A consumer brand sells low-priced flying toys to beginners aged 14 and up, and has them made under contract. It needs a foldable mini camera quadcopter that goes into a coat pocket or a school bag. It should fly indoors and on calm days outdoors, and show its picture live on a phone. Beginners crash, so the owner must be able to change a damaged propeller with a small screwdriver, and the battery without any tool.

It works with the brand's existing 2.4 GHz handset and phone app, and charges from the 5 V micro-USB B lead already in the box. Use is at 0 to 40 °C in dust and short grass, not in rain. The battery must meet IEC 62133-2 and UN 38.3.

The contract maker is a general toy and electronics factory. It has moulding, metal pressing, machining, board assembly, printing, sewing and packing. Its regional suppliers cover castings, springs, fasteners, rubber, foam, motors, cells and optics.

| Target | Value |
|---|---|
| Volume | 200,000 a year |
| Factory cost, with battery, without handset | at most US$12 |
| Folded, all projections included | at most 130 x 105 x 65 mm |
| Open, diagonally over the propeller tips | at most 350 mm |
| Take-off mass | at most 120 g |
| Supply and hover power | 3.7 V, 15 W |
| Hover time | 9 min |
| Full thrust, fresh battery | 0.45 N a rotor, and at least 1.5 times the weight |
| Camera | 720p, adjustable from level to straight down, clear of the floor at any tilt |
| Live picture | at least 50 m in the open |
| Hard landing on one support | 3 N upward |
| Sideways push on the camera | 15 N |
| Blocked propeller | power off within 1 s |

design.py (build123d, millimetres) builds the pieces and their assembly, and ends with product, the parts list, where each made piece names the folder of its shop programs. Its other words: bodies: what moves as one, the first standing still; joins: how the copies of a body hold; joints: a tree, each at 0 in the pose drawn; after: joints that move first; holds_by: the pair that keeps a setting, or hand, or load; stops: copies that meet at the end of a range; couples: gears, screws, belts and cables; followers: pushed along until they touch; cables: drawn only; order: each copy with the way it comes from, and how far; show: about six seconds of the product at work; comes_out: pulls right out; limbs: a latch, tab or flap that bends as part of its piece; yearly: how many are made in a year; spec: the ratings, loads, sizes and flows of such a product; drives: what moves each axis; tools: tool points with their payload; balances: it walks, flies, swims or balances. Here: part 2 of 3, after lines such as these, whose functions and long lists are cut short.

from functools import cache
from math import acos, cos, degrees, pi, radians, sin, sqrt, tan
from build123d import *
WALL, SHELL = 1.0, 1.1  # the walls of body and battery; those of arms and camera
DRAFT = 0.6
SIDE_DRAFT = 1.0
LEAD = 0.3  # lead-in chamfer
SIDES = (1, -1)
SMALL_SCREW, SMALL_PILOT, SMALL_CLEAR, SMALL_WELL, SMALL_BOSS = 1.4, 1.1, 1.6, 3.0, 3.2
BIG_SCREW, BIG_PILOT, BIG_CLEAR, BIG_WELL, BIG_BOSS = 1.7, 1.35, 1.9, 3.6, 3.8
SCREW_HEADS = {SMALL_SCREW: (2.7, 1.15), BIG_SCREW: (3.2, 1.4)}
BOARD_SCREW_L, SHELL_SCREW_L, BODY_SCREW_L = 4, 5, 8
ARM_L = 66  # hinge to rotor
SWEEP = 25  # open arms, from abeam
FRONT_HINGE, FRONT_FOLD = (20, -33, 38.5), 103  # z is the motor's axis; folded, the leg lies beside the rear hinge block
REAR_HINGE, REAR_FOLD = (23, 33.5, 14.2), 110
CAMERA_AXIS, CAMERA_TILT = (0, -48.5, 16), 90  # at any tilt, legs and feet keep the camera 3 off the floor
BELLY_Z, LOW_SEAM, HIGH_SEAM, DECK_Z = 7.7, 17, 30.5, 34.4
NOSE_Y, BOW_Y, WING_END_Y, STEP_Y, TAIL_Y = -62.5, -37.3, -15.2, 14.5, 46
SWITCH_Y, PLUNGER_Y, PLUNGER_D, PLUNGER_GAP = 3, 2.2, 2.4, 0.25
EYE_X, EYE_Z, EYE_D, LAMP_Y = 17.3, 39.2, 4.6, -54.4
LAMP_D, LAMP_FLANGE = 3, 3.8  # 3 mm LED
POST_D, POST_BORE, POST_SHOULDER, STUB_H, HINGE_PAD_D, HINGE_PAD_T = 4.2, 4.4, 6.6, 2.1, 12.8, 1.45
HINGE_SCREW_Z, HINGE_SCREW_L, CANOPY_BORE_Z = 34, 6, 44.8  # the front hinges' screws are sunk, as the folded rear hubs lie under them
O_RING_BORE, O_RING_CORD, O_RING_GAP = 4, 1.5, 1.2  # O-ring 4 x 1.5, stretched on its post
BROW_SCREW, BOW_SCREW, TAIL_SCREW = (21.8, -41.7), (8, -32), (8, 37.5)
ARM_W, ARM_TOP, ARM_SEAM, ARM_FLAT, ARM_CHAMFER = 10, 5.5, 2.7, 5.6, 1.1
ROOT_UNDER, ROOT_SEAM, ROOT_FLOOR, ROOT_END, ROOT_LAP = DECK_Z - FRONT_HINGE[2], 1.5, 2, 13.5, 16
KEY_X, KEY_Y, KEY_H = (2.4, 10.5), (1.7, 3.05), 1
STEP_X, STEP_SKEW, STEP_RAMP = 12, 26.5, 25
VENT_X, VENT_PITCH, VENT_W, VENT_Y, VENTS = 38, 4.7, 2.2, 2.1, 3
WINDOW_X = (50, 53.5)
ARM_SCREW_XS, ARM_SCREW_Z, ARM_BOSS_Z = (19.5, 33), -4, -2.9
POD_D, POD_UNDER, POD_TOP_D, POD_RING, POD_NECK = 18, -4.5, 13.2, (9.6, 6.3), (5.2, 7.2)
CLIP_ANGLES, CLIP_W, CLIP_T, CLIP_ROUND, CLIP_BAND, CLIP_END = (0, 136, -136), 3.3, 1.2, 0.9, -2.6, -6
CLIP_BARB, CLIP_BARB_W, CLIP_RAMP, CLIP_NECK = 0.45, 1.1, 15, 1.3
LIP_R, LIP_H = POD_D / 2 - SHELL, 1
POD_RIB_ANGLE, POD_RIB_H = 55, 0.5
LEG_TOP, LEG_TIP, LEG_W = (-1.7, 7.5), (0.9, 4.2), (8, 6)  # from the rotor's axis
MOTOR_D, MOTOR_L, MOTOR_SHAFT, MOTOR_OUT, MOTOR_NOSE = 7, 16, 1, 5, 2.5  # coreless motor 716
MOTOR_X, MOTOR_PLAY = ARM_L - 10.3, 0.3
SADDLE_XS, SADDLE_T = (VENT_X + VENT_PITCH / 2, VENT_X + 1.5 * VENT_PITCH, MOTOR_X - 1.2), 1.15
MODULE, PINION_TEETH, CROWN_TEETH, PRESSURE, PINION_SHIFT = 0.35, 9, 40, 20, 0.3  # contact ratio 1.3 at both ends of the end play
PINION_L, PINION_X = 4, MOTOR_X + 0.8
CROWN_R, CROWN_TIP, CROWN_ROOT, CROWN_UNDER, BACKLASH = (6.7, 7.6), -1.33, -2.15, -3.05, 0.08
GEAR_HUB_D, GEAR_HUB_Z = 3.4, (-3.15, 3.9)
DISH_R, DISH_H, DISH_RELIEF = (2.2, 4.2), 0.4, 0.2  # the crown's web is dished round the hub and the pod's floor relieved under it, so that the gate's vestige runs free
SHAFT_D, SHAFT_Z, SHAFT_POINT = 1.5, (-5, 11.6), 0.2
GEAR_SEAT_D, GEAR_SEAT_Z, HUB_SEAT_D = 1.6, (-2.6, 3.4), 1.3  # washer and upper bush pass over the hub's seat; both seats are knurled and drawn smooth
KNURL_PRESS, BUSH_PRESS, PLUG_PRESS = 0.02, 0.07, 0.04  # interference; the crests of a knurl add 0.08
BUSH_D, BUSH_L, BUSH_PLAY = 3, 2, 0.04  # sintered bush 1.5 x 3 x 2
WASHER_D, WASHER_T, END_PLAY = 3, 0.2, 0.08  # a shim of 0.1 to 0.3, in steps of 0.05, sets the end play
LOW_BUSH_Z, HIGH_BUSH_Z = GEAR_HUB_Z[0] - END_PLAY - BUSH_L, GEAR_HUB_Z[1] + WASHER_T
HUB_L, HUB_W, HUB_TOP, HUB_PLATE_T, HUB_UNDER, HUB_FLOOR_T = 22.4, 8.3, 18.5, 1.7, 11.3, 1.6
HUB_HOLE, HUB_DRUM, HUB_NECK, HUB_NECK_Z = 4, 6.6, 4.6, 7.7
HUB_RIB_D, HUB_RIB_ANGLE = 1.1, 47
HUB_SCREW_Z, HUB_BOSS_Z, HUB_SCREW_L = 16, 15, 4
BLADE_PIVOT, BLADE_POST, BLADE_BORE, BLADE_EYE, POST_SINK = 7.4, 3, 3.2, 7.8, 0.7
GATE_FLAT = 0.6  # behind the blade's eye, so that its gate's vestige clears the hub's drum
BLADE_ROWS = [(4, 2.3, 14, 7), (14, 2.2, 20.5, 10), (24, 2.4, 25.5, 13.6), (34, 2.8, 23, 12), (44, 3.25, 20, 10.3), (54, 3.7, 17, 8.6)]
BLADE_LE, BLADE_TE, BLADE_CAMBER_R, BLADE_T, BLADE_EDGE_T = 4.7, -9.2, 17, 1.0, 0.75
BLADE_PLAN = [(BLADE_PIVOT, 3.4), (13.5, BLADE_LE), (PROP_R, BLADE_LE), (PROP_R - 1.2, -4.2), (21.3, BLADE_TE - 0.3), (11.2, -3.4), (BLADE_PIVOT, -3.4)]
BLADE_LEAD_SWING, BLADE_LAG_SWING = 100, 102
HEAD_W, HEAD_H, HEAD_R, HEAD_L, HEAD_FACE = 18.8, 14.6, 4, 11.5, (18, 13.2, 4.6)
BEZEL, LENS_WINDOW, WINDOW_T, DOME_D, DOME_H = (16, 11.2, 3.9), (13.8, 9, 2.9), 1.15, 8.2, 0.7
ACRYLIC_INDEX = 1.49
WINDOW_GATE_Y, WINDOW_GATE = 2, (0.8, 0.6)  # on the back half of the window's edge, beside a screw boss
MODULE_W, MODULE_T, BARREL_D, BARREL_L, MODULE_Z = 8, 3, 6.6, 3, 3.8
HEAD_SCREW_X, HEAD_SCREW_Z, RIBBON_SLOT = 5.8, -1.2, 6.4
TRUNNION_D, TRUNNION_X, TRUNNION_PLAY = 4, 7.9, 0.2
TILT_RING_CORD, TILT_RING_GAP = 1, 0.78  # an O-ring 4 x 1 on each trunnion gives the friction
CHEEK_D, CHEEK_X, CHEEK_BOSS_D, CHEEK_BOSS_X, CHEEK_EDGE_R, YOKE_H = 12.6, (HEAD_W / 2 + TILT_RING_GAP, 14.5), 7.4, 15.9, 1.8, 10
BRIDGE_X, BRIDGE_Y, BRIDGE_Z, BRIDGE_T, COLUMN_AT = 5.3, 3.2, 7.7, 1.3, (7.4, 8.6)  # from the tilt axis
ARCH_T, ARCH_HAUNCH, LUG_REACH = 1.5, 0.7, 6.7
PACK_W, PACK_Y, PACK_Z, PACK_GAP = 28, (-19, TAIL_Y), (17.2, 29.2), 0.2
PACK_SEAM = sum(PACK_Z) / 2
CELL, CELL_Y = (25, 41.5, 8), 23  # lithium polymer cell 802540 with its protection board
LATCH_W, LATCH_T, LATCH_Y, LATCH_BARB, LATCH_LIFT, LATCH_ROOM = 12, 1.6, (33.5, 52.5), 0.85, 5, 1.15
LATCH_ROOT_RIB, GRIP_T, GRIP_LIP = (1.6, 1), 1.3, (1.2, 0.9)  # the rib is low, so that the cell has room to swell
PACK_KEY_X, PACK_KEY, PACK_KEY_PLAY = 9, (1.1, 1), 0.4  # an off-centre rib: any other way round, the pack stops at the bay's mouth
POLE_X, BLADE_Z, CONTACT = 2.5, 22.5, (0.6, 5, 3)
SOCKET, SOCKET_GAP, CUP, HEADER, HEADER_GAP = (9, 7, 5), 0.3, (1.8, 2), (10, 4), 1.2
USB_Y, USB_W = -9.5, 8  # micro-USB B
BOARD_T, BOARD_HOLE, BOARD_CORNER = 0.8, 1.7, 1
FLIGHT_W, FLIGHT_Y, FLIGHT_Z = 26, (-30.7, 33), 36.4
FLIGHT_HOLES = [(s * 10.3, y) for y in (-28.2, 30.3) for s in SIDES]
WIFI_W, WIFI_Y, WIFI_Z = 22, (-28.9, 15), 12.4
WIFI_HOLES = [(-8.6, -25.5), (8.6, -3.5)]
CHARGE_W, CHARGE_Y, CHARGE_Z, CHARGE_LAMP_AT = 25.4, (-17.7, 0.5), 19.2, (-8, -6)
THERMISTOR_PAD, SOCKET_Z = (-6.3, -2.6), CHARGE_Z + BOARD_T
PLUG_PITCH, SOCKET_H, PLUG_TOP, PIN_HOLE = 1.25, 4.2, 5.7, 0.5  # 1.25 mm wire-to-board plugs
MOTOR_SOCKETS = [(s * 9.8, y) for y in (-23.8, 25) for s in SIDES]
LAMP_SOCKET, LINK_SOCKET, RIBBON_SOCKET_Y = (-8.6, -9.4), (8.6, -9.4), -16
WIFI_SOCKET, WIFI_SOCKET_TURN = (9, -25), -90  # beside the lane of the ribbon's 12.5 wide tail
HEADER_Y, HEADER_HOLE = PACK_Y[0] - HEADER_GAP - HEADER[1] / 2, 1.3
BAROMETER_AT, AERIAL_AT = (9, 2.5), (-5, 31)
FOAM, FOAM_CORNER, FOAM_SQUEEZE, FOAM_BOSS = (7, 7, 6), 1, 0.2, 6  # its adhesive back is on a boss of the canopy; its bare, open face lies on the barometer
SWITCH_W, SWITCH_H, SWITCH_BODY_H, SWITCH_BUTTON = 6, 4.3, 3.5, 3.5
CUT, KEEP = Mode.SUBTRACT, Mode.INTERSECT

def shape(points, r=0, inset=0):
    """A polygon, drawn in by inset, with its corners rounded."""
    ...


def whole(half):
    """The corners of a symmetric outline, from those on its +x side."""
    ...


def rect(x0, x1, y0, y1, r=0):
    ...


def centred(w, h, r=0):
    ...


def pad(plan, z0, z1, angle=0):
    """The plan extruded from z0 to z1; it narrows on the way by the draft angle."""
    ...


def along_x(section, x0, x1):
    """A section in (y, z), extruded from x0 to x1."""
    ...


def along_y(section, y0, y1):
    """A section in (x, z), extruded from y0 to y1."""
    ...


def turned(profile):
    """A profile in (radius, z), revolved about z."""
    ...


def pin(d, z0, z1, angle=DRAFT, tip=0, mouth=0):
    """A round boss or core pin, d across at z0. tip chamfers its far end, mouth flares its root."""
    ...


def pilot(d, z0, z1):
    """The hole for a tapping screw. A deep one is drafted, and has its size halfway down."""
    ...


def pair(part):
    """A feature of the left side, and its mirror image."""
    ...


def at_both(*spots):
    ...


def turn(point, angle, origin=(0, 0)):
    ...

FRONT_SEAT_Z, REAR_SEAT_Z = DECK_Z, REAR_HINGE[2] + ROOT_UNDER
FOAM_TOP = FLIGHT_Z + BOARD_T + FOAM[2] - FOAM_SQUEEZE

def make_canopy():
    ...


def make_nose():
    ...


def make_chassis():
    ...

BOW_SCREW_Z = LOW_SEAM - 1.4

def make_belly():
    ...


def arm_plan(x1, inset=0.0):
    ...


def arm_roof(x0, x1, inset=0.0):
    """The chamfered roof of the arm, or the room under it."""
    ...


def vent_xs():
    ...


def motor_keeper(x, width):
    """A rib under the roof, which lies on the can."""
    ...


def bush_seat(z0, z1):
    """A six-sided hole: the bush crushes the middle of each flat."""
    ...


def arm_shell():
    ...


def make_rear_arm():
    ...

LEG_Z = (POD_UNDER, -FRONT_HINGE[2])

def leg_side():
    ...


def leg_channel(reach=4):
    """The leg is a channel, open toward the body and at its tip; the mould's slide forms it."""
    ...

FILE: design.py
def make_front_arm():
    with BuildPart() as arm:
        add(arm_shell())
        with BuildPart() as leg:
            add(along_y(leg_side(), -5, 5))
            add(along_x(shape(whole([(LEG_W[1] / 2, LEG_Z[1]), (LEG_W[0] / 2, LEG_Z[0])])), ARM_L - 5, ARM_L + 10), mode=KEEP)
            fillet(leg.edges().filter_by(lambda e: abs(e.center().Y) > 1 and e.center().Z < LEG_Z[0] - 1), 0.45)
            add(leg_channel(), mode=CUT)
            with Locations((ARM_L, 0)):
                add(pin(BUSH_D + 0.5, LEG_Z[0], LOW_BUSH_Z - 0.2, angle=0), mode=CUT)
    return arm.part


def step_plane(hand, inset=0.0):
    """The slanted ramp between the arm's flat root and its roof; the normal points away from the roof."""
    skew, ramp = radians(STEP_SKEW), radians(STEP_RAMP)
    return Plane((STEP_X, 0, ARM_SEAM), z_dir=(-cos(skew) * cos(ramp), hand * sin(skew) * cos(ramp), sin(ramp))).offset(-inset)


def cover_roof(hand, inset=0.0, end=WINDOW_X[0]):
    with BuildPart() as part:
        add(arm_roof(6, end, inset))
        if inset:
            add(pad(rect(6, end, -ARM_W / 2 + inset * 1.25, ARM_W / 2 - inset * 1.25), ROOT_SEAM, ARM_SEAM))
        split(bisect_by=step_plane(hand, inset), keep=Keep.BOTTOM)
    return part.part


def arm_cover(hand):
    with BuildPart() as cover:
        add([pad(arm_plan(ROOT_LAP - 0.1), ROOT_SEAM, ARM_SEAM), cover_roof(hand)])
        add(cover_roof(hand, SHELL), mode=CUT)
        add(pin(POST_BORE, ARM_SEAM, ROOT_SEAM, angle=0, mouth=0.15), mode=CUT)
        for x in vent_xs():
            add([pad(rect(x - VENT_W / 2, x + VENT_W / 2, s * VENT_Y, s * 7, 0.8), ARM_SEAM, ARM_TOP) for s in SIDES], mode=CUT)
        add([pad(rect(*KEY_X, s * KEY_Y[0], s * KEY_Y[1]), ROOT_SEAM, ROOT_SEAM - KEY_H, 6) for s in SIDES])  # keys that back the shell's walls at the stops
        add([motor_keeper(x, 2 * VENT_Y) for x in SADDLE_XS[:2]])
        with Locations(*[(x, 0) for x in ARM_SCREW_XS]):
            add(pin(SMALL_BOSS + 0.2, ARM_TOP - SHELL, ARM_BOSS_Z, tip=0.2))
            add(pilot(SMALL_PILOT, ARM_BOSS_Z, ARM_TOP - SHELL), mode=CUT)
    return cover.part


def make_arm_cover_cw():
    return arm_cover(1)


def make_arm_cover_ccw():
    with BuildPart() as cover:
        mirror(arm_cover(1), about=Plane.XZ)
    return cover.part


CLIP_R = POD_D / 2 + 0.03
POD_FOOT_R = POD_D / 2 - (ARM_SEAM - POD_UNDER) * tan(radians(SIDE_DRAFT))


def clip_window():
    """The opening over a clip's barb, through which the mould forms it. The barb's ramp draws the cap down."""
    with BuildPart() as window:
        add(pad(rect(CLIP_R - 1.1, CLIP_R + 0.15, -CLIP_BARB_W / 2 - 0.1, CLIP_BARB_W / 2 + 0.1), ARM_TOP, CLIP_END, DRAFT))
        split(bisect_by=Plane((POD_FOOT_R, 0, POD_UNDER - 0.01), z_dir=(-sin(radians(CLIP_RAMP)), 0, cos(radians(CLIP_RAMP)))))
    return window.part


def clip_plan(thick, grow=0.0):
    """A clip is flat against the pod, and round outside."""
    with BuildSketch() as plan:
        add(rect(CLIP_R, CLIP_R + thick, -CLIP_W / 2 - grow, CLIP_W / 2 + grow))
        fillet(plan.vertices().group_by(Axis.X)[-1], CLIP_ROUND)
    return plan.sketch


def cap_dome(inset=0.0):
    with BuildPart() as part:
        add(turned([(0, ARM_SEAM), (POD_D / 2 - inset * 1.3, ARM_SEAM), (POD_TOP_D / 2 - inset * 0.45, ARM_TOP - inset), (0, ARM_TOP - inset)]))
        add(arm_roof(WINDOW_X[1] - ARM_L, -5, inset))
    return part.part


def make_pod_cap():
    with BuildPart() as cap:
        add(cap_dome())
        add([pin(POD_RING[0], ARM_TOP, POD_RING[1], angle=30), pin(POD_NECK[0], ARM_TOP, POD_NECK[1], angle=10)])
        rib = shape([(POD_RING[0] / 2 - 1, ARM_SEAM), (POD_D / 2 - 0.1, ARM_SEAM), (POD_D / 2 - 0.1, ARM_SEAM + POD_RIB_H + 0.2), (POD_TOP_D / 2, ARM_TOP + POD_RIB_H), (POD_RING[0] / 2 - 1, ARM_TOP + POD_RIB_H)])
        with Locations(*[Rot(0, 0, s * POD_RIB_ANGLE) for s in SIDES]):
            add(along_y(rib, -WALL / 2, WALL / 2))
        add(cap_dome(SHELL), mode=CUT)
        with Locations((-ARM_L, 0)):  # holds the pinion in mesh
            add(motor_keeper(SADDLE_XS[2], 2 * VENT_Y))
        add(pin(BUSH_D + 2.5, ARM_TOP, HIGH_BUSH_Z + 0.1))
        add([bush_seat(HIGH_BUSH_Z + 0.1, HIGH_BUSH_Z + BUSH_L), pin(SHAFT_D + 0.9, HIGH_BUSH_Z, POD_NECK[1], angle=0)], mode=CUT)
        with Locations((-POD_TOP_D / 2 - 0.2, 0)):
            add(pin(1.4, ARM_TOP, ARM_TOP - 0.2, angle=30), mode=CUT)
        for start in (CLIP_ANGLES[0] + 18, CLIP_ANGLES[2] + 18):  # lips that centre the cap in the pod
            with BuildSketch(Plane.XZ.rotated((0, 0, start))):
                add(shape([(LIP_R - 0.3, ARM_SEAM - LIP_H), (LIP_R, ARM_SEAM - LIP_H + 0.4), (LIP_R, ARM_SEAM + 0.6), (LIP_R - SHELL, ARM_SEAM + 1.3), (LIP_R - SHELL, ARM_SEAM - LIP_H)]))
            revolve(axis=Axis.Z, revolution_arc=CLIP_ANGLES[1] - 36)
        with BuildPart(mode=Mode.PRIVATE) as clip:
            add(pad(clip_plan(CLIP_T + 0.1), CLIP_BAND, ARM_SEAM + CLIP_NECK, DRAFT))
            add(pad(clip_plan(CLIP_T + 0.45, 0.15), CLIP_END, CLIP_BAND, DRAFT))
            add(pad(rect(CLIP_R - CLIP_NECK, CLIP_R + 0.2, -CLIP_W / 2 + 0.15, CLIP_W / 2 - 0.15), ARM_SEAM, ARM_SEAM + CLIP_NECK))
            hook = POD_FOOT_R - CLIP_BARB
            add(along_y(shape([(CLIP_R + 0.3, POD_UNDER + 0.2), (hook, POD_UNDER + 0.2), (hook, POD_UNDER - 0.5), (CLIP_R + 0.3, CLIP_END + 0.1)]), -CLIP_BARB_W / 2 + 0.02, CLIP_BARB_W / 2 - 0.02))
        with Locations(*[Rot(0, 0, a) for a in CLIP_ANGLES]):
            add(clip.part)
            add(clip_window(), mode=CUT)
    return cap.part


# ---------------------------------------------------------------- drive

def involute(angle):
    return tan(angle) - angle


PITCH_R = MODULE * PINION_TEETH / 2
BASE_R = PITCH_R * cos(radians(PRESSURE))


def tooth_angle(r):
    """Half the angle that a pinion tooth takes at radius r."""
    return (pi / 2 + 2 * PINION_SHIFT * tan(radians(PRESSURE))) / PINION_TEETH + involute(radians(PRESSURE)) - involute(acos(min(BASE_R / r, 1)))


def make_pinion():
    root, tip, pitch = PITCH_R + (PINION_SHIFT - 1.25) * MODULE, PITCH_R + (PINION_SHIFT + 1) * MODULE, 360 / PINION_TEETH
    with BuildPart() as pinion:
        with BuildSketch():
            with BuildLine():
                for k in range(PINION_TEETH):
                    spot = lambda r, side, tooth=k: turn((r, 0), tooth * pitch + side * degrees(tooth_angle(r)))
                    for side in SIDES:
                        Line(spot(root, side), spot(BASE_R, side))
                        ThreePointArc(*[spot(r, side) for r in (BASE_R, (BASE_R + tip) / 2, tip)])
                    Line(spot(tip, -1), spot(tip, 1))
                    Line(spot(root, 1), spot(root, -1, k + 1))
            make_face()
        extrude(amount=PINION_L)
        add(pin(MOTOR_SHAFT - KNURL_PRESS, 0, PINION_L, angle=0, mouth=0.15), mode=CUT)
    return pinion.part


def crown_tooth_section(r):
    """At each radius the crown's tooth is the rack that rolls on the pinion there."""
    roll = r * PINION_TEETH / CROWN_TEETH
    half = pi * r / CROWN_TEETH - tooth_angle(roll) * roll - BACKLASH / 2
    slope = tan(max(acos(BASE_R / roll), radians(PRESSURE - 7)))
    return Plane.YZ.offset(r) * shape(whole([(half - (z + roll) * slope, z) for z in (CROWN_ROOT, CROWN_TIP)]))


def make_crown_gear():
    with BuildPart() as gear:
        dish_under, dish_top = CROWN_UNDER + DISH_H, CROWN_ROOT + DISH_H
        add(turned([(0, GEAR_HUB_Z[0]), (GEAR_HUB_D / 2 - 0.3, GEAR_HUB_Z[0]), (GEAR_HUB_D / 2, CROWN_UNDER), (DISH_R[0], dish_under), (DISH_R[1], dish_under), (DISH_R[1] + DISH_H, CROWN_UNDER),
                    (CROWN_R[1] + 0.05, CROWN_UNDER), (CROWN_R[1] + 0.05, CROWN_ROOT), (DISH_R[1] + 2 * DISH_H, CROWN_ROOT), (DISH_R[1] + DISH_H, dish_top),
                    (GEAR_HUB_D / 2 + 0.4, dish_top), (GEAR_HUB_D / 2, dish_top + 0.4), (GEAR_HUB_D / 2 - 0.1, GEAR_HUB_Z[1]), (0, GEAR_HUB_Z[1])]))
        tooth = loft([crown_tooth_section(r) for r in CROWN_R], ruled=True, mode=Mode.PRIVATE)
        with PolarLocations(0, CROWN_TEETH, 180 / CROWN_TEETH):
            add(tooth)
        add(pin(GEAR_SEAT_D - KNURL_PRESS, GEAR_HUB_Z[1], GEAR_HUB_Z[0], angle=0, mouth=0.15), mode=CUT)
    return gear.part


def shaft_profile(journal_d):
    """(radius, z) from the lower end: a journal, the gear's seat, a journal, the hub's seat."""
    (z0, z1), journal, gear, hub = SHAFT_Z, journal_d / 2, GEAR_SEAT_D / 2, HUB_SEAT_D / 2
    seat = [(r, z) for r, z in zip((journal, gear, gear, journal), sorted(GEAR_SEAT_Z * 2)) if journal < gear]
    return [(0, z0), (SHAFT_D / 2 - SHAFT_POINT, z0), (journal, z0 + SHAFT_POINT + journal - SHAFT_D / 2), *seat,
            (journal, HUB_NECK_Z - 2 * (journal - SHAFT_D / 2)), (hub, HUB_NECK_Z + SHAFT_D - HUB_SEAT_D), (hub, z1 - SHAFT_POINT), (hub - SHAFT_POINT, z1), (0, z1)]


def make_rotor_shaft():
    with BuildPart() as shaft:
        add(turned(shaft_profile(SHAFT_D)))
    return shaft.part


def ring(outer, bore, length):
    with BuildPart() as part:
        with BuildSketch():
            Circle(outer / 2)
            Circle(bore / 2, mode=CUT)
        extrude(amount=length)
    return part.part


def make_bush():
    return ring(BUSH_D, SHAFT_D + BUSH_PLAY, BUSH_L)


def make_thrust_washer():
    return ring(WASHER_D, SHAFT_D + 0.1, WASHER_T)


def make_o_ring(bore, cord):
    with BuildPart() as o_ring:
        Torus((bore + cord) / 2, cord / 2)
    return o_ring.part


def make_motor_can():
    with BuildPart() as can:
        add(pin(MOTOR_D, -MOTOR_L, 0, angle=0))
        fillet(can.edges().group_by(Axis.Z)[-1], 0.4)
        add(pin(MOTOR_NOSE, 0, 0.5, angle=0))
        add([pin(MOTOR_D - 1, -MOTOR_L, -MOTOR_L + 0.4, angle=0), pin(MOTOR_SHAFT + 0.06, 0.5, 2 - MOTOR_L, angle=0)], mode=CUT)
    return can.part


def make_motor_shaft():
    with BuildPart() as shaft:
        add(pin(MOTOR_SHAFT, 3 - MOTOR_L, MOTOR_OUT, angle=0, tip=0.1))
    return shaft.part


# ---------------------------------------------------------------- propellers

HUB_FLOOR, HUB_CEILING = HUB_UNDER + HUB_FLOOR_T, HUB_TOP - HUB_PLATE_T


def hub_plan():
    return centred(HUB_L, HUB_W, HUB_W / 2 - 0.4)


def make_hub():
    """It stays on the shaft; the blades drop onto its posts."""
    with BuildPart() as hub:
        add(pad(hub_plan(), HUB_FLOOR, HUB_UNDER, 2))
        fillet(hub.faces().sort_by(Axis.Z)[0].edges(), 0.5)
        add([pin(SMALL_BOSS + 0.1, HUB_FLOOR, HUB_BOSS_Z, tip=LEAD), pin(HUB_NECK, HUB_UNDER, HUB_NECK_Z, angle=2, tip=LEAD)])
        add([pilot(SMALL_PILOT, HUB_BOSS_Z, SHAFT_Z[1]), pin(HUB_SEAT_D - KNURL_PRESS, HUB_NECK_Z, SHAFT_Z[1], angle=0, mouth=LEAD)], mode=CUT)
        with at_both((BLADE_PIVOT, 0)):
            add(pin(BLADE_POST + 0.04, HUB_FLOOR, HUB_CEILING + POST_SINK - 0.1, tip=0.2))
            add(pin(BLADE_POST - 1.9, HUB_UNDER, HUB_CEILING - 1), mode=CUT)
    return hub.part


def make_hub_plate():
    """One screw in its well holds it on the hub's boss; it comes off upward for a change of blades."""
    with BuildPart() as plate:
        add(pad(hub_plan(), HUB_CEILING, HUB_TOP, 2))
        add(pin(HUB_DRUM, HUB_CEILING, HUB_FLOOR + 0.05))
        with Locations(*[turn((s * HUB_DRUM / 2, 0), w * HUB_RIB_ANGLE) for s in SIDES for w in SIDES]):  # the blades' stops
            add(pin(HUB_RIB_D, HUB_CEILING, HUB_FLOOR + 0.05))
        add(pin(HUB_HOLE, HUB_TOP, HUB_SCREW_Z, angle=2), mode=CUT)
        fillet(plate.faces().sort_by(Axis.Z)[-1].edges(), 0.35)
        add([pin(SMALL_CLEAR, HUB_SCREW_Z, HUB_BOSS_Z, angle=0), pin(SMALL_BOSS + 0.25, HUB_FLOOR + 0.05, HUB_BOSS_Z)], mode=CUT)
        with at_both((BLADE_PIVOT, 0)):  # sockets that steady the posts' tips
            add(pin(BLADE_POST + 0.05, HUB_CEILING, HUB_CEILING + POST_SINK, angle=0), mode=CUT)
    return plate.part


def blade_line(row, t):
    """The height of the blade's mean line, t ahead of the hub's centre line."""
    _, depth, pitch, width = row
    back = BLADE_LE - t
    return HUB_TOP - depth - back * tan(radians(pitch)) + back * (width - back) / (2 * BLADE_CAMBER_R)


def blade_sheet(hand):
    """The twisted, cambered sheet from which the blade's outline is cut."""
    ts, thick = (BLADE_LE + 0.5, (BLADE_LE + BLADE_TE) / 2, BLADE_TE - 0.5), (BLADE_EDGE_T, BLADE_T, BLADE_EDGE_T)
    with BuildPart() as sheet:
        for row in BLADE_ROWS:
            with BuildSketch(Plane.YZ.offset(row[0] - BLADE_PIVOT)):
                upper, lower = ([(hand * t, blade_line(row, t) + s * h / 2) for t, h in zip(ts, thick)] for s in SIDES)
                with BuildLine():
                    ThreePointArc(*upper)
                    Line(upper[2], lower[2])
                    ThreePointArc(*lower[::-1])
                    Line(lower[0], upper[0])
                make_face()
        loft()
    return sheet.part


def blade(hand):
    """hand is 1 for a rotor that turns anticlockwise; the origin is on the blade's hinge."""
    with BuildPart() as part:
        with BuildSketch() as plan:
            add(shape([(r - BLADE_PIVOT, hand * t) for r, t in BLADE_PLAN]))
            fillet(plan.vertices().filter_by(lambda v: 3 < v.X < 20), 6)
            fillet(plan.vertices().filter_by(lambda v: v.X > 40), 2.3)
        extrude(amount=HUB_TOP + 1)
        add(blade_sheet(hand), mode=KEEP)
        add([pin(BLADE_EYE, HUB_FLOOR + 0.3, HUB_CEILING - 0.6, angle=0), pin(BLADE_EYE - 1, HUB_FLOOR + 0.1, HUB_CEILING - 0.1, angle=0)])
        split(bisect_by=Plane.YZ.offset(GATE_FLAT - BLADE_EYE / 2))
        add(pin(BLADE_BORE, HUB_CEILING - 0.1, HUB_FLOOR + 0.1, angle=0, mouth=0.2), mode=CUT)
    return part.part


def make_blade_ccw():
    return blade(1)


def make_blade_cw():
    with BuildPart() as part:
        mirror(blade(1), about=Plane.XZ)
    return part.part


# ---------------------------------------------------------------- camera

def trunnion_room():
    with BuildPart() as room:
        with Locations(Rot(0, 90, 0), Rot(0, -90, 0)):
            add(pin(TRUNNION_D + TRUNNION_PLAY, TRUNNION_X - 0.1, HEAD_W, angle=0))
    return room.part


def head_front(inset=0.0, length=HEAD_L):
    with BuildPart() as part:
        with BuildSketch():
            RectangleRounded(HEAD_W - 2 * inset, HEAD_H - 2 * inset, HEAD_R - inset)
        with BuildSketch(Plane.XY.offset(length)):
            RectangleRounded(HEAD_FACE[0] - 2 * inset, HEAD_FACE[1] - 2 * inset, HEAD_FACE[2] - inset)
        loft(ruled=True)
    return part.part


def head_back(inset=0.0):
    with BuildPart() as part:
        add(pad(centred(HEAD_W - 2 * inset, HEAD_H - 2 * inset, HEAD_R - inset), 0, -HEAD_H / 2 - 1, SIDE_DRAFT))
        with Locations(Rot(0, 90, 0)):
            Cylinder(HEAD_H / 2 - inset - 0.05, HEAD_W + 2, mode=KEEP)
    return part.part


WINDOW_Z = HEAD_L + 0.2 - WINDOW_T


def gate_notch():
    """Room under the bezel for the vestige of the window's gate; that end of the window goes in first."""
    end, half = LENS_WINDOW[0] / 2, WINDOW_GATE[0] / 2 + 0.1
    return pad(rect(end - 0.3, end + 0.6, WINDOW_GATE_Y - half, WINDOW_GATE_Y + half), WINDOW_Z - SHELL - 0.1, WINDOW_Z + WINDOW_GATE[1] + 0.1)


def make_camera_front():
    inside = WINDOW_Z - SHELL
    with BuildPart() as front:
        add(head_front())
        fillet(front.faces().sort_by(Axis.Z)[-1].edges(), 0.7)
        add(pad(rect(-3, 3, HEAD_H / 2 - 0.6, BRIDGE_Z + BRIDGE_T), 0, 1.2))  # stop at level
        add(pad(centred(*BEZEL), HEAD_L, HEAD_L + 0.35, 15))
        add([head_front(SHELL, inside), pad(centred(LENS_WINDOW[0] + 0.1, LENS_WINDOW[1] + 0.1, LENS_WINDOW[2]), WINDOW_Z, HEAD_L + 1)], mode=CUT)
        add(gate_notch(), mode=CUT)
        add(pad(centred(MODULE_W + 2.6, MODULE_W + 2.6, 0.8), inside, MODULE_Z + 1, DRAFT))  # the module's pocket
        add([pad(centred(MODULE_W + 0.2, MODULE_W + 0.2), MODULE_Z + 1, MODULE_Z + MODULE_T), pin(BARREL_D + 0.5, MODULE_Z, HEAD_L)], mode=CUT)
        with at_both((HEAD_SCREW_X, 0)):
            add(pin(SMALL_BOSS + 0.1, inside, 0))
            add(pilot(SMALL_PILOT, 0, HEAD_SCREW_Z + SHELL_SCREW_L + 1.5), mode=CUT)
        add(trunnion_room(), mode=CUT)
    return front.part


def ribbon_slot():
    return pad(rect(-RIBBON_SLOT / 2, RIBBON_SLOT / 2, -HEAD_H, 2), 0, -HEAD_H)


def make_camera_back():
    with BuildPart() as back:
        add(head_back())
        add(pair(pad(rect(RIBBON_SLOT / 2 + 0.3, RIBBON_SLOT / 2 + 1.7, -LUG_REACH, -2.5), -2, -BRIDGE_Z, DRAFT)))  # stops at 90 degrees
        add([head_back(SHELL), ribbon_slot()], mode=CUT)
        with BuildPart():
            with at_both((HEAD_SCREW_X, 0)):
                add(pin(SMALL_WELL + 2, -HEAD_H / 2, 0))
            add(head_back(SHELL / 2), mode=KEEP)
        with at_both((HEAD_SCREW_X, 0)):
            add([pin(SMALL_WELL + 0.1, -HEAD_H / 2, HEAD_SCREW_Z), pin(SMALL_CLEAR, HEAD_SCREW_Z, 0, angle=0)], mode=CUT)
        add(trunnion_room(), mode=CUT)
    return back.part


DOME_R = (DOME_D ** 2 / 4 + DOME_H ** 2) / 2 / DOME_H


def dome(radius, z):
    """A spherical cap that stands on the height z."""
    rim = sqrt(DOME_H * (2 * radius - DOME_H))
    with BuildPart() as part:
        with BuildSketch(Plane.XZ):
            with BuildLine():
                RadiusArc((0, z + DOME_H), (rim, z), radius)
                Polyline((rim, z), (0, z), (0, z + DOME_H))
            make_face()
        revolve(axis=Axis.Z)
    return part.part


def make_lens_window():
    with BuildPart() as window:
        add([pad(centred(*LENS_WINDOW), 0, WINDOW_T), dome(DOME_R, WINDOW_T)])
        add(dome(DOME_R - WINDOW_T * (1 - 1 / ACRYLIC_INDEX), 0), mode=CUT)  # the hollow back cancels the dome's power
    return window.part


def make_camera_module():
    with BuildPart() as module:
        add([pad(centred(MODULE_W, MODULE_W), 0, MODULE_T), pin(BARREL_D, MODULE_T, MODULE_T + BARREL_L, angle=0, tip=0.4)])
        add(pin(3, MODULE_T + BARREL_L, MODULE_T + BARREL_L - 0.6, angle=50), mode=CUT)
    return module.part

YOKE_END = BOW_Y - CAMERA_AXIS[1] - 0.15
COLUMN_TOP = DECK_Z - WALL - CAMERA_AXIS[2]


def cheek_pocket():
    """The left cheek is cored out from below."""
    with BuildPart() as pocket:
        add(pad(rect(CHEEK_X[0] + 1.2, CHEEK_X[1] - 1.5, -CHEEK_D / 2 + 2.8, YOKE_END - 1.2, 0.5), -CHEEK_D / 2 - 0.5, YOKE_H / 2 - 1.3, DRAFT))
    return pocket.part


def bridge_room():
    """The room between the cheeks, under the bridge and its haunches."""
    side = CHEEK_X[0] + 0.2
    with BuildPart() as room:
        add(pad(rect(-side, side, BRIDGE_Y - 0.3, YOKE_END + 2), -CHEEK_D / 2 - 0.5, BRIDGE_Z, DRAFT))
        add(along_y(shape(whole([(side, -CHEEK_D), (side, BRIDGE_Z - ARCH_HAUNCH - 0.2), (side - ARCH_HAUNCH - 0.2, BRIDGE_Z)])), 0, YOKE_END + 2), mode=KEEP)
    return room.part


def cheek_disc():
    with BuildPart() as disc:
        add(pin(CHEEK_D, CHEEK_X[0] - 1, CHEEK_X[1], angle=0))
        fillet(disc.edges().group_by(Axis.Z)[-1], CHEEK_EDGE_R)
        add(pin(CHEEK_BOSS_D, CHEEK_X[1], CHEEK_BOSS_X + 0.05, angle=0, tip=0.45))
    return disc.part


def make_camera_bracket():
    """The origin is on the tilt axis."""
    with BuildPart() as bracket:
        with BuildPart():
            with Locations(Rot(0, 90, 0)):
                add(cheek_disc())
            add([pad(rect(CHEEK_X[0] - 1, CHEEK_X[1] - 0.4, 0, YOKE_END + 1), 0, s * YOKE_H / 2, DRAFT) for s in SIDES])
            with BuildPart(mode=KEEP):  # draft both ways from the axis
                plan = shape([(CHEEK_X[0], -8), (CHEEK_X[1] - 0.02, -8), (CHEEK_X[1] - 0.02, -CHEEK_BOSS_D / 2 - 0.2), (CHEEK_BOSS_X, -CHEEK_BOSS_D / 2 - 0.2), (CHEEK_BOSS_X, YOKE_END), (CHEEK_X[0], YOKE_END)])
                add([pad(plan, 0, s * 7, DRAFT) for s in SIDES])
            add(cheek_pocket(), mode=CUT)
            with Locations(Rot(0, 90, 0)):
                add(pin(TRUNNION_D, CHEEK_X[0] + 0.5, TRUNNION_X, angle=0, tip=0.2))
            mirror(about=Plane.YZ)
        root, deck = YOKE_H / 2 - 0.5, BRIDGE_Z + BRIDGE_T
        with BuildPart():  # a box of two arches and a bridge joins the cheeks
            add([pad(rect(-CHEEK_X[1] - 1, CHEEK_X[1] + 1, y, y + ARCH_T), root, COLUMN_TOP, DRAFT) for y in (BRIDGE_Y, YOKE_END - 0.1 - ARCH_T)])
            add(along_y(shape(whole([(CHEEK_X[1] - 0.5, root), (CHEEK_X[1] - 0.6, deck), (COLUMN_AT[0] + 2.4, COLUMN_TOP)])), 0, YOKE_END), mode=KEEP)
            add(pad(rect(-CHEEK_X[0] - ARCH_T, CHEEK_X[0] + ARCH_T, BRIDGE_Y, YOKE_END - 0.1), root, deck, DRAFT))
            add(pad(rect(-BRIDGE_X, BRIDGE_X, 0, BRIDGE_Y + 1), BRIDGE_Z, deck))
        add(bridge_room(), mode=CUT)
        with at_both(COLUMN_AT):  # columns, with a web each between the arches
            add([pin(SMALL_BOSS + 0.2, BRIDGE_Z, COLUMN_TOP), pad(rect(-0.65, 0.65, BRIDGE_Y + 0.3 - COLUMN_AT[1], YOKE_END - 0.3 - COLUMN_AT[1]), deck, COLUMN_TOP, DRAFT)])
            add(pilot(SMALL_PILOT, COLUMN_TOP, COLUMN_TOP - SHELL_SCREW_L - 0.5), mode=CUT)
    return bracket.part


# ---------------------------------------------------------------- battery

LATCH_SLIT = 0.6
LATCH_CATCH_Y = TAIL_Y - WALL - 0.4
CUP_Y = PACK_Y[0] + SOCKET_GAP + SOCKET[1]


def pack_half(z, inset=0.0):
    with BuildPart() as half:
        add(pad(rect(-PACK_W / 2 + inset, PACK_W / 2 - inset, PACK_Y[0] + inset, PACK_Y[1] - inset, 1.6 - inset), PACK_SEAM, z + (inset if z < PACK_SEAM else -inset), DRAFT))
        if not inset:
            chamfer(half.faces().sort_by(Axis.Z)[0 if z < PACK_SEAM else -1].edges(), 0.5)
    return half.part


def tray_notches():
    """For the blade socket, the micro-USB socket and the latch."""
    gap = LATCH_W / 2 + LATCH_SLIT
    return [pad(rect(-SOCKET[0] / 2 - 0.2, SOCKET[0] / 2 + 0.2, PACK_Y[0] - 2, PACK_Y[0] + 1.3), PACK_SEAM, SOCKET_Z - 0.1, DRAFT),
            pad(rect(PACK_W / 2 - 1.3, PACK_W / 2 + 2, USB_Y - USB_W / 2 - 0.3, USB_Y + USB_W / 2 + 0.3), PACK_SEAM, SOCKET_Z - 0.3, DRAFT),
            pad(rect(-gap - 0.06, gap + 0.06, TAIL_Y - 1.5, LATCH_Y[1] + 2), PACK_SEAM, PACK_Z[0] + WALL, DRAFT)]


def grip_lip(z, way):
    """The ridge at the end of a tab, behind which a fingertip hooks."""
    return along_x(shape([(LATCH_Y[1] - GRIP_LIP[0] - 0.1, z), (LATCH_Y[1] - GRIP_LIP[0], z + way * GRIP_LIP[1]), (LATCH_Y[1] - 0.1, z + way * GRIP_LIP[1]), (LATCH_Y[1], z)]), -LATCH_W / 2, LATCH_W / 2)


def make_battery_tray():
    under, floor, gap = PACK_Z[0], PACK_Z[0] + WALL, LATCH_W / 2 + LATCH_SLIT
    with BuildPart() as tray:
        add(pack_half(under))
        add([pack_half(under, WALL), *tray_notches()], mode=CUT)
        add(pair(pad(rect(LATCH_W / 2, gap, LATCH_Y[0], TAIL_Y + 1), under, floor)), mode=CUT)
        latch = [(LATCH_Y[0] - 12, floor), (LATCH_Y[0] - 12, under), (LATCH_CATCH_Y - 2.4, under), (LATCH_CATCH_Y - 0.5, under - LATCH_BARB), (LATCH_CATCH_Y, under - LATCH_BARB), (LATCH_CATCH_Y, under),
                 (LATCH_Y[1], under), (LATCH_Y[1], under + LATCH_T), (LATCH_Y[0] - 6, under + LATCH_T)]
        add([along_x(shape(latch), -LATCH_W / 2, LATCH_W / 2), grip_lip(under, -1)])
        add(pad(rect(0.6 - PACK_W / 2, PACK_W / 2 - 0.6, LATCH_Y[0] - LATCH_ROOT_RIB[0], LATCH_Y[0]), floor, floor + LATCH_ROOT_RIB[1], 2))
        key = shape([(PACK_Y[0] + 0.5, under), (PACK_Y[0] + 0.7, under - PACK_KEY[1]), (PACK_Y[1] - 0.7, under - PACK_KEY[1]), (PACK_Y[1] - 0.5, under)])
        add(along_x(key, PACK_KEY_X - PACK_KEY[0] / 2, PACK_KEY_X + PACK_KEY[0] / 2))
        for y in (CHARGE_Y[0] + 1.5, CHARGE_Y[1] - 1.5):  # the charge board's ledges
            add(pair(pad(rect(9, PACK_W / 2 - 0.6, y - WALL / 2, y + WALL / 2), floor, CHARGE_Z)))
        add(pad(rect(-8, 8, CHARGE_Y[1] + 0.1, CHARGE_Y[1] + 0.1 + WALL), floor, SOCKET_Z + 0.5))
    return tray.part


def lid_notch():
    return pad(rect(-SOCKET[0] / 2 - 0.2, SOCKET[0] / 2 + 0.2, PACK_Y[0] - 2, PACK_Y[0] + 1.3), PACK_SEAM, SOCKET_Z + SOCKET[2] + 0.05, DRAFT)


def make_battery_lid():
    ceiling = PACK_Z[1] - WALL
    with BuildPart() as lid:
        add(pack_half(PACK_Z[1]))
        add([pack_half(PACK_Z[1], WALL), lid_notch()], mode=CUT)
        add(pad(rect(-LATCH_W / 2 - 0.5, LATCH_W / 2 + 0.5, TAIL_Y - WALL, TAIL_Y), PACK_SEAM, PACK_Z[0] + LATCH_T + LATCH_ROOM, DRAFT))  # closes the tray, and ends the latch's travel
        add([pad(rect(-LATCH_W / 2, LATCH_W / 2, TAIL_Y - WALL / 2, LATCH_Y[1]), PACK_SEAM, PACK_SEAM + GRIP_T), grip_lip(PACK_SEAM + GRIP_T, 1)])  # finger and thumb pinch this tab and the latch
        for y in (CHARGE_Y[0] + 1.5, CHARGE_Y[1] - 1.5):  # ribs that locate the lid and hold the board down
            add(pair(pad(rect(10.8, PACK_W / 2 - WALL - 0.03, y - 0.6, y + 0.6), ceiling, SOCKET_Z + 0.02, DRAFT)))
            add(pair(pad(rect(12, PACK_W / 2 - WALL / 2, y - 0.5, y + 0.5), ceiling, PACK_SEAM, DRAFT)))
        with Locations(CHARGE_LAMP_AT):  # the charging lamp shines through here
            add(pin(1.5, ceiling, PACK_Z[1], angle=0), mode=CUT)
    return lid.part


def make_cell():
    with BuildPart() as cell:
        Box(*CELL)
        fillet(cell.edges().filter_by(Axis.Y), 2)
    return cell.part


def contact_blades(play=0.0):
    return [pad(rect(s * POLE_X - CONTACT[0] / 2, s * POLE_X + CONTACT[0] / 2, PACK_Y[0] - HEADER_GAP, PACK_Y[0] + CONTACT[1] + play), BLADE_Z - CONTACT[2] / 2 - play, BLADE_Z + CONTACT[2] / 2 + play) for s in SIDES]


def make_battery_socket():
    with BuildPart() as socket:
        add(pad(rect(-SOCKET[0] / 2, SOCKET[0] / 2, PACK_Y[0] + SOCKET_GAP, CUP_Y), SOCKET_Z, SOCKET_Z + SOCKET[2]))
        add(contact_blades(0.3), mode=CUT)
        with Locations(*[Location((s * POLE_X, 0, BLADE_Z), (-90, 0, 0)) for s in SIDES]):  # solder cups for the cell's leads
            add(pin(CUP[0], CUP_Y, CUP_Y + CUP[1], angle=0))
    return socket.part


def make_battery_header():
    with BuildPart() as header:
        with Locations((0, HEADER_Y)):
            add(pad(centred(*HEADER), SOCKET_Z, FLIGHT_Z))
            add(pad(rect(-2, 2, 1 - HEADER[1] / 2, HEADER[1] / 2), SOCKET_Z + SOCKET[2] + 1, FLIGHT_Z - 2), mode=CUT)
        chamfer(header.edges().group_by(Axis.Z)[0], LEAD)
        add(contact_blades())
        with at_both((POLE_X, HEADER_Y)):
            add(pin(HEADER_HOLE - 0.2, FLIGHT_Z, FLIGHT_Z + BOARD_T + 1, angle=0))
    return header.part


# ---------------------------------------------------------------- boards and their fittings

def socket_pins(spot, ways, angle=0):
    """From pin 1, which takes the plus lead."""
    return [turn(((k - (ways - 1) / 2) * PLUG_PITCH, 0), angle, spot) for k in range(ways)]


def board(width, ys, holes):
    with BuildPart() as part:
        with BuildSketch():
            add(rect(-width / 2, width / 2, *ys, BOARD_CORNER))
            for d, spots in holes:
                with Locations(*spots):
                    Circle(d / 2, mode=CUT)
        extrude(amount=BOARD_T)
    return part.part


def make_flight_board():
    pins = [p for spot in MOTOR_SOCKETS for p in socket_pins(spot, 2)] + socket_pins(LAMP_SOCKET, 4) + socket_pins(LINK_SOCKET, 4) + [AERIAL_AT]
    return board(FLIGHT_W, FLIGHT_Y, [(BOARD_HOLE, FLIGHT_HOLES), (PIN_HOLE, pins), (HEADER_HOLE, [(s * POLE_X, HEADER_Y) for s in SIDES])])


def make_wifi_board():
    return board(WIFI_W, WIFI_Y, [(BOARD_HOLE, WIFI_HOLES), (PIN_HOLE, socket_pins(WIFI_SOCKET, 4, WIFI_SOCKET_TURN))])


def make_charge_board():
    return board(CHARGE_W, CHARGE_Y, [(PIN_HOLE, [THERMISTOR_PAD])])


def plug_nose(ways, tight=0.0):
    """The keyed part of a plug, which goes into its socket."""
    half = (ways - 1) * PLUG_PITCH / 2 + 1 + tight
    return shape(whole([(half, -0.9 - tight), (half, 0.7), (half - 0.6, 0.7), (half - 0.6, 1.2 + tight)]))


def make_socket(ways):
    with BuildPart() as socket:
        add(pad(centred((ways - 1) * PLUG_PITCH + 3, 3.2), 0, SOCKET_H))
        add(pad(plug_nose(ways), 1.5, SOCKET_H), mode=CUT)
        with Locations(*socket_pins((0, 0), ways)):
            add(pin(0.32, 0, -1.8, angle=0))
    return socket.part


def make_plug(ways):
    with BuildPart() as plug:
        add([pad(plug_nose(ways, PLUG_PRESS / 2), 1.5, SOCKET_H), pad(centred((ways - 1) * PLUG_PITCH + 3, 2.6), SOCKET_H, PLUG_TOP)])
    return plug.part


def make_switch_body():
    with BuildPart() as body:
        add(pad(centred(SWITCH_W, SWITCH_W), 0, SWITCH_BODY_H))
        add(pin(SWITCH_BUTTON + 0.2, SWITCH_BODY_H, SWITCH_BODY_H - 1.3, angle=0), mode=CUT)
        with GridLocations(7.5, 4.5, 2, 2):
            add(pad(centred(1.5, 0.7), 0, 0.3))
    return body.part


def make_switch_button():
    with BuildPart() as button:
        add(pin(SWITCH_BUTTON, SWITCH_BODY_H - 0.8, SWITCH_H, angle=0, tip=0.15))
    return button.part


def make_foam_pad():
    with BuildPart() as foam:
        extrude(centred(*FOAM[:2], FOAM_CORNER), FOAM[2], dir=(0, 0, 1))
    return foam.part


def make_lamp():
    with BuildPart() as lamp:
        add([pin(LAMP_FLANGE, 0, 1, angle=0), pin(LAMP_D, 1, 3.7, angle=0)])
        with Locations((0, 0, 3.7)):
            Sphere(LAMP_D / 2, arc_size1=0, align=(Align.CENTER, Align.CENTER, Align.MIN))
        with GridLocations(2.5, 0, 2, 1):
            add(pad(centred(0.5, 0.5), -4, 0))
    return lamp.part


def make_screw(d, length):
    """A cross-head tapping screw."""
    head, high = SCREW_HEADS[d]
    with BuildPart() as screw:
        add(turned([(0, -length), (0.15, -length), (d / 2, -length + 0.8 * d), (d / 2, 0), (head / 2, 0), (head / 2, 0.58 * high), (0.35 * head, high), (0, high)]))
        with BuildSketch(Plane.XY.offset(high)):
            Rectangle(0.55 * head, 0.15 * head)
            Rectangle(0.15 * head, 0.55 * head)
        extrude(amount=-0.7 * high, mode=CUT)
    return screw.part


# ---------------------------------------------------------------- where everything stands

class Limb:
    """One arm with its drive and propeller. hand is 1 if the rotor turns anticlockwise from above."""

    def __init__(self, number, name, side, front, hub_angle):
        self.n, self.name, self.side, self.front, self.hub_angle = number, name, side, front, hub_angle
        hinge = FRONT_HINGE if front else REAR_HINGE
        self.hinge = (side * hinge[0], hinge[1], hinge[2])
        self.hand = -side if front else side
        self.fold = FRONT_FOLD if front else REAR_FOLD
        self.fold_axis = (0, 0, -self.hand)
        self.arm = Location(self.hinge, (0, 0, 90 - side * (90 + (SWEEP if front else -SWEEP))))
        self.pod = self.arm * Pos(ARM_L, 0)
        self.hub = Location(self.pod.position, (0, 0, hub_angle))
        self.blades = [self.hub * Rot(0, 0, a) * Pos(BLADE_PIVOT, 0) for a in (0, 180)]
        self.motor = self.arm * Location((MOTOR_X, 0, 0), (0, 90, 0))
        self.out = self.way((1, 0, 0))
        self.socket = MOTOR_SOCKETS[number - 1]
        turning, copy = ("CCW" if self.hand > 0 else "CW"), (1 if front else 2)
        self.shell = f"Front arm-{number}" if front else f"Rear arm-{number - 2}"
        self.cover = f"Arm cover {turning}-{copy}"
        self.blade_names = [f"Blade {turning}-{2 * copy - k}" for k in (1, 0)]
        self.bushes = [f"Bush-{2 * number - k}" for k in (1, 0)]
        self.arm_screws = [f"Shell screw-{2 * number - k}" for k in (1, 0)]
        self.seat = "Chassis-1" if front else "Belly-1"

    def __call__(self, piece):
        return f"{piece}-{self.n}"

    def at(self, point):
        return tuple((self.arm * Pos(*point)).position)

    def way(self, direction):
        return tuple(Vector(self.at(direction)) - Vector(self.hinge))


LIMBS = [Limb(1, "front left", 1, True, 62), Limb(2, "front right", -1, True, 126), Limb(3, "rear left", 1, False, 124), Limb(4, "rear right", -1, False, 51)]
FRONT, REAR = LIMBS[:2], LIMBS[2:]
CW, CCW = [k for k in LIMBS if k.hand < 0], [k for k in LIMBS if k.hand > 0]
HEAD = Location(CAMERA_AXIS, (90, 0, 0))
UPSIDE_DOWN = Rot(180, 0, 0)
FLIGHT_TOP, WIFI_TOP = FLIGHT_Z + BOARD_T, WIFI_Z + BOARD_T
CELL_Z = PACK_Z[1] - WALL - CELL[2] / 2
WIDE_SOCKETS = [Pos(*LAMP_SOCKET, FLIGHT_TOP), Pos(*LINK_SOCKET, FLIGHT_TOP), Location((*WIFI_SOCKET, WIFI_TOP), (0, 0, WIFI_SOCKET_TURN))]

if __name__ == "__main__":
    front_arm, rear_arm, cover_cw, cover_ccw, pod_cap = make_front_arm(), make_rear_arm(), make_arm_cover_cw(), make_arm_cover_ccw(), make_pod_cap()
    can, motor_shaft, pinion, crown_gear, rotor_shaft = make_motor_can(), make_motor_shaft(), make_pinion(), make_crown_gear(), make_rotor_shaft()
    bush, washer, lamp = make_bush(), make_thrust_washer(), make_lamp()
    o_ring, tilt_ring = make_o_ring(O_RING_BORE, O_RING_CORD), make_o_ring(TRUNNION_D, TILT_RING_CORD)
    hub, hub_plate, blade_cw, blade_ccw = make_hub(), make_hub_plate(), make_blade_cw(), make_blade_ccw()
    motor_socket, motor_plug, wide_socket, wide_plug = make_socket(2), make_plug(2), make_socket(4), make_plug(4)
    board_screw, shell_screw, body_screw = make_screw(SMALL_SCREW, BOARD_SCREW_L), make_screw(SMALL_SCREW, SHELL_SCREW_L), make_screw(BIG_SCREW, BODY_SCREW_L)
    hub_screw, hinge_screw = make_screw(SMALL_SCREW, HUB_SCREW_L), make_screw(SMALL_SCREW, HINGE_SCREW_L)
    assembly = Compound(children=[
        Location() * make_chassis(),  # Chassis-1
        Location() * make_canopy(),  # Canopy-1
        Location() * make_belly(),  # Belly-1
        Location() * make_nose(),  # Nose grille-1
        *[Location((s * EYE_X, LAMP_Y + 1, EYE_Z), (90, 0, 0)) * lamp for s in SIDES],  # Lamp
        *[k.arm * front_arm for k in FRONT],  # Front arm
        *[k.arm * rear_arm for k in REAR],  # Rear arm
        *[k.arm * cover_cw for k in CW],  # Arm cover CW
        *[k.arm * cover_ccw for k in CCW],  # Arm cover CCW
        *[k.pod * pod_cap for k in LIMBS],  # Pod cap
        *[k.arm * Pos(0, 0, ARM_SEAM + O_RING_GAP / 2) * o_ring for k in LIMBS],  # O-ring
        *[HEAD * Location((s * (HEAD_W + TILT_RING_GAP) / 2, 0, 0), (0, 90, 0)) * tilt_ring for s in SIDES],  # Tilt O-ring
        *[k.motor * can for k in LIMBS],  # Motor can
        *[k.motor * motor_shaft for k in LIMBS],  # Motor shaft
        *[k.motor * Pos(0, 0, PINION_X - MOTOR_X) * pinion for k in LIMBS],  # Pinion
        *[k.pod * crown_gear for k in LIMBS],  # Crown gear
        *[k.pod * rotor_shaft for k in LIMBS],  # Rotor shaft
        *[k.pod * Pos(0, 0, z) * bush for k in LIMBS for z in (LOW_BUSH_Z, HIGH_BUSH_Z)],  # Bush
        *[k.pod * Pos(0, 0, GEAR_HUB_Z[1]) * washer for k in LIMBS],  # Thrust washer
        *[k.hub * hub for k in LIMBS],  # Hub
        *[k.hub * hub_plate for k in LIMBS],  # Hub plate
        *[place * blade_cw for k in CW for place in k.blades],  # Blade CW
        *[place * blade_ccw for k in CCW for place in k.blades],  # Blade CCW
        Location(CAMERA_AXIS) * make_camera_bracket(),  # Camera bracket-1
        HEAD * make_camera_front(),  # Camera front-1
        HEAD * make_camera_back(),  # Camera back-1
        HEAD * Pos(0, 0, WINDOW_Z) * make_lens_window(),  # Lens window-1
        HEAD * Pos(0, 0, MODULE_Z) * make_camera_module(),  # Camera module-1
        Pos(0, 0, FLIGHT_Z) * make_flight_board(),  # Flight board-1
        Pos(0, 0, WIFI_Z) * make_wifi_board(),  # Wi-Fi board-1
        Pos(0, SWITCH_Y, FLIGHT_TOP) * make_switch_body(),  # Switch body-1
        Pos(0, SWITCH_Y, FLIGHT_TOP) * make_switch_button(),  # Switch button-1
        Pos(*BAROMETER_AT, FOAM_TOP - FOAM[2]) * make_foam_pad(),  # Barometer pad-1
        Location() * make_battery_header(),  # Battery header-1
        *[Pos(*spot, FLIGHT_TOP) * motor_socket for spot in MOTOR_SOCKETS],  # Motor socket
        *[Pos(*spot, FLIGHT_TOP) * motor_plug for spot in MOTOR_SOCKETS],  # Motor plug
        *[place * wide_socket for place in WIDE_SOCKETS],  # Four-way socket
        *[place * wide_plug for place in WIDE_SOCKETS],  # Four-way plug
        Location() * make_battery_tray(),  # Battery tray-1
        Location() * make_battery_lid(),  # Battery lid-1
        Pos(0, CELL_Y, CELL_Z) * make_cell(),  # Cell-1
        Pos(0, 0, CHARGE_Z) * make_charge_board(),  # Charge board-1
        Location() * make_battery_socket(),  # Battery socket-1
        *[k.arm * Pos(x, 0, ARM_SCREW_Z) * UPSIDE_DOWN * shell_screw for k in LIMBS for x in ARM_SCREW_XS],  # Shell screw
        *[HEAD * Pos(s * HEAD_SCREW_X, 0, HEAD_SCREW_Z) * UPSIDE_DOWN * shell_screw for s in SIDES],  # Shell screw
        *[Pos(s * COLUMN_AT[0], CAMERA_AXIS[1] + COLUMN_AT[1], DECK_Z) * shell_screw for s in SIDES],  # Shell screw
        *[k.hub * Pos(0, 0, HUB_SCREW_Z) * hub_screw for k in LIMBS],  # Hub screw
        *[Pos(*spot, FLIGHT_TOP) * board_screw for spot in FLIGHT_HOLES],  # Board screw
        *[Pos(*spot, WIFI_TOP) * board_screw for spot in WIFI_HOLES],  # Board screw
        *[Pos(s * BROW_SCREW[0], BROW_SCREW[1], DECK_Z - WALL) * UPSIDE_DOWN * body_screw for s in SIDES],  # Body screw
        *[Pos(*k.hinge[:2], REAR_SEAT_Z - HINGE_PAD_T) * UPSIDE_DOWN * body_screw for k in REAR],  # Body screw
        *[Pos(s * BOW_SCREW[0], BOW_SCREW[1], BOW_SCREW_Z) * UPSIDE_DOWN * body_screw for s in SIDES],  # Body screw
        *[Pos(s * TAIL_SCREW[0], TAIL_SCREW[1], DECK_Z - WALL) * UPSIDE_DOWN * body_screw for s in SIDES],  # Body screw
        *[Pos(*k.hinge[:2], HINGE_SCREW_Z) * UPSIDE_DOWN * hinge_screw for k in FRONT],  # Hinge screw
    ])


# ---------------------------------------------------------------- the product

UP, DOWN, AHEAD, ASTERN = (0, 0, 1), (0, 0, -1), (0, -1, 0), (0, 1, 0)
GREY, DARK, BLACK = "#535558 plastic", "#404143 plastic", "#1c1c1d plastic"
MOTOR = "coreless motor 7 x 16, knurled shaft 1, 3.7 V, 48000 rpm, 2 A"
SWITCH = "tactile switch 6 x 6 x 4.3, surface mount, 1.6 N"
RATIO = CROWN_TEETH / PINION_TEETH
MOTOR_RATED, MOTOR_PEAK, MOTOR_RPM, GEAR_YIELD = 0.00085, 0.00135, 32000, 0.85  # N m at 1.3 A and at 2 A; rpm at full throttle
THRUST, LANDING, THUMB = 0.45, 3, 15  # N: a rotor at full throttle on a fresh cell; a leg in a landing at twelve times the weight; a push on the camera's side
FRONT_STOWED, REAR_STOWED = (165, -90, 95), (-10, 100, -90)  # on the folded left arms: the hub's heading, and the swing of its two blades
SPIN = 1440


def made(folder, material, finish, **more):
    return {"folder": folder, "material": material, "finish": finish, **more}


def bought(name, material, finish, grams, **more):
    return {"bought": name, "material": material, "finish": finish, "grams": grams, **more}


def numbered(piece, *numbers):
    return [f"{piece}-{n}" for n in numbers]


def put(copies, way=None, travel=20):
    return {"put": [copies] if isinstance(copies, str) else copies, **({"from": way, "travel": travel} if way else {})}


def group(name, *steps):
    return {"group": name, "steps": list(steps)}


def stowed(k, spun=0):
    """The propeller laid along its arm."""
    heading, first, second = FRONT_STOWED if k.front else REAR_STOWED
    rotor = k.hand * (90 + k.side * (heading - 90) - k.hub_angle) + k.fold
    return {f"{k.name} rotor": spun + rotor, f"{k.name} blade 1": first, f"{k.name} blade 2": second}


def every(joint, value, limbs=LIMBS):
    return {f"{k.name} {joint}": value for k in limbs}


def limb_bodies(k):
    return {f"{k.name} arm": [k.shell, k.cover, k("Pod cap"), k("Motor can"), *k.bushes, *k.arm_screws],
            f"{k.name} motor": [k("Motor shaft"), k("Pinion")],
            f"{k.name} rotor": [k("Rotor shaft"), k("Crown gear"), k("Thrust washer"), k("Hub"), k("Hub plate"), k("Hub screw")],
            **{f"{k.name} blade {i}": [name] for i, name in enumerate(k.blade_names, 1)}}


def limb_joins(k):
    return [[k.bushes[0], k.shell, "press"], [k.bushes[1], k("Pod cap"), "press"], [k("Pod cap"), k.shell, "snap"],
            [k("Motor can"), k.shell, "press"], [k("Pinion"), k("Motor shaft"), "press"], [k("Crown gear"), k("Rotor shaft"), "press"], [k("Hub"), k("Rotor shaft"), "press"],
            [k("Motor socket"), "Flight board-1", "solder"], [k("Motor plug"), k("Motor socket"), "press"]]  # a plug holds by its friction lock and pulls out by hand


def limb_joints(k):
    before = {**stowed(LIMBS[k.n + 1]), f"{LIMBS[k.n + 1].name} fold": REAR_FOLD} if k.front else {}  # the rear arms fold first
    return [{"name": f"{k.name} fold", "type": "hinge", "on": "frame", "moves": f"{k.name} arm", "at": k.hinge, "axis": k.fold_axis, "range": [0, k.fold],
             "after": {**before, **stowed(k)}, "lifted": True,  # the arms are folded in the hand
             "holds_by": [k("O-ring"), k.cover]},  # the detent holds both ends as well
            {"name": f"{k.name} rotor", "type": "hinge", "on": f"{k.name} arm", "moves": f"{k.name} rotor", "at": tuple(k.pod.position), "axis": (0, 0, k.hand)},
            {"name": f"{k.name} motor", "type": "hinge", "on": f"{k.name} arm", "moves": f"{k.name} motor", "at": tuple(k.motor.position), "axis": k.way((-k.hand, 0, 0))},
            *[{"name": f"{k.name} blade {i}", "type": "hinge", "on": f"{k.name} rotor", "moves": f"{k.name} blade {i}", "at": tuple((place * Pos(0, 0, (HUB_FLOOR + HUB_CEILING) / 2)).position),
               "axis": (0, 0, k.hand), "range": [-BLADE_LAG_SWING, BLADE_LEAD_SWING], "holds_by": "load"} for i, place in enumerate(k.blades, 1)]]  # free at rest, flung out by spin


def limb_steps(k):
    return [group(f"{k.name} gear", put(k("Rotor shaft")), put(k("Crown gear"), DOWN), put(k("Thrust washer"), UP)),
            group(f"{k.name} motor", put([k("Motor can"), k("Motor shaft")]), put(k("Pinion"), k.out)),
            group(f"{k.name} cap", put(k("Pod cap")), put(k.bushes[1], DOWN)),
            group(f"{k.name} arm", put(k.shell), put(k.bushes[0], UP), put(f"@{k.name} gear", UP), put(f"@{k.name} motor", UP), put(k.cover, UP), put(k.arm_screws, DOWN), put(f"@{k.name} cap", UP, 30)),
            group(f"{k.name} propeller", put(k("Hub")), put(k.blade_names, UP), put(k("Hub plate"), UP), put(k("Hub screw"), UP))]


LEAD_LOFT = FLIGHT_TOP + PLUG_TOP + 2.7  # the leads arch this high into their plugs
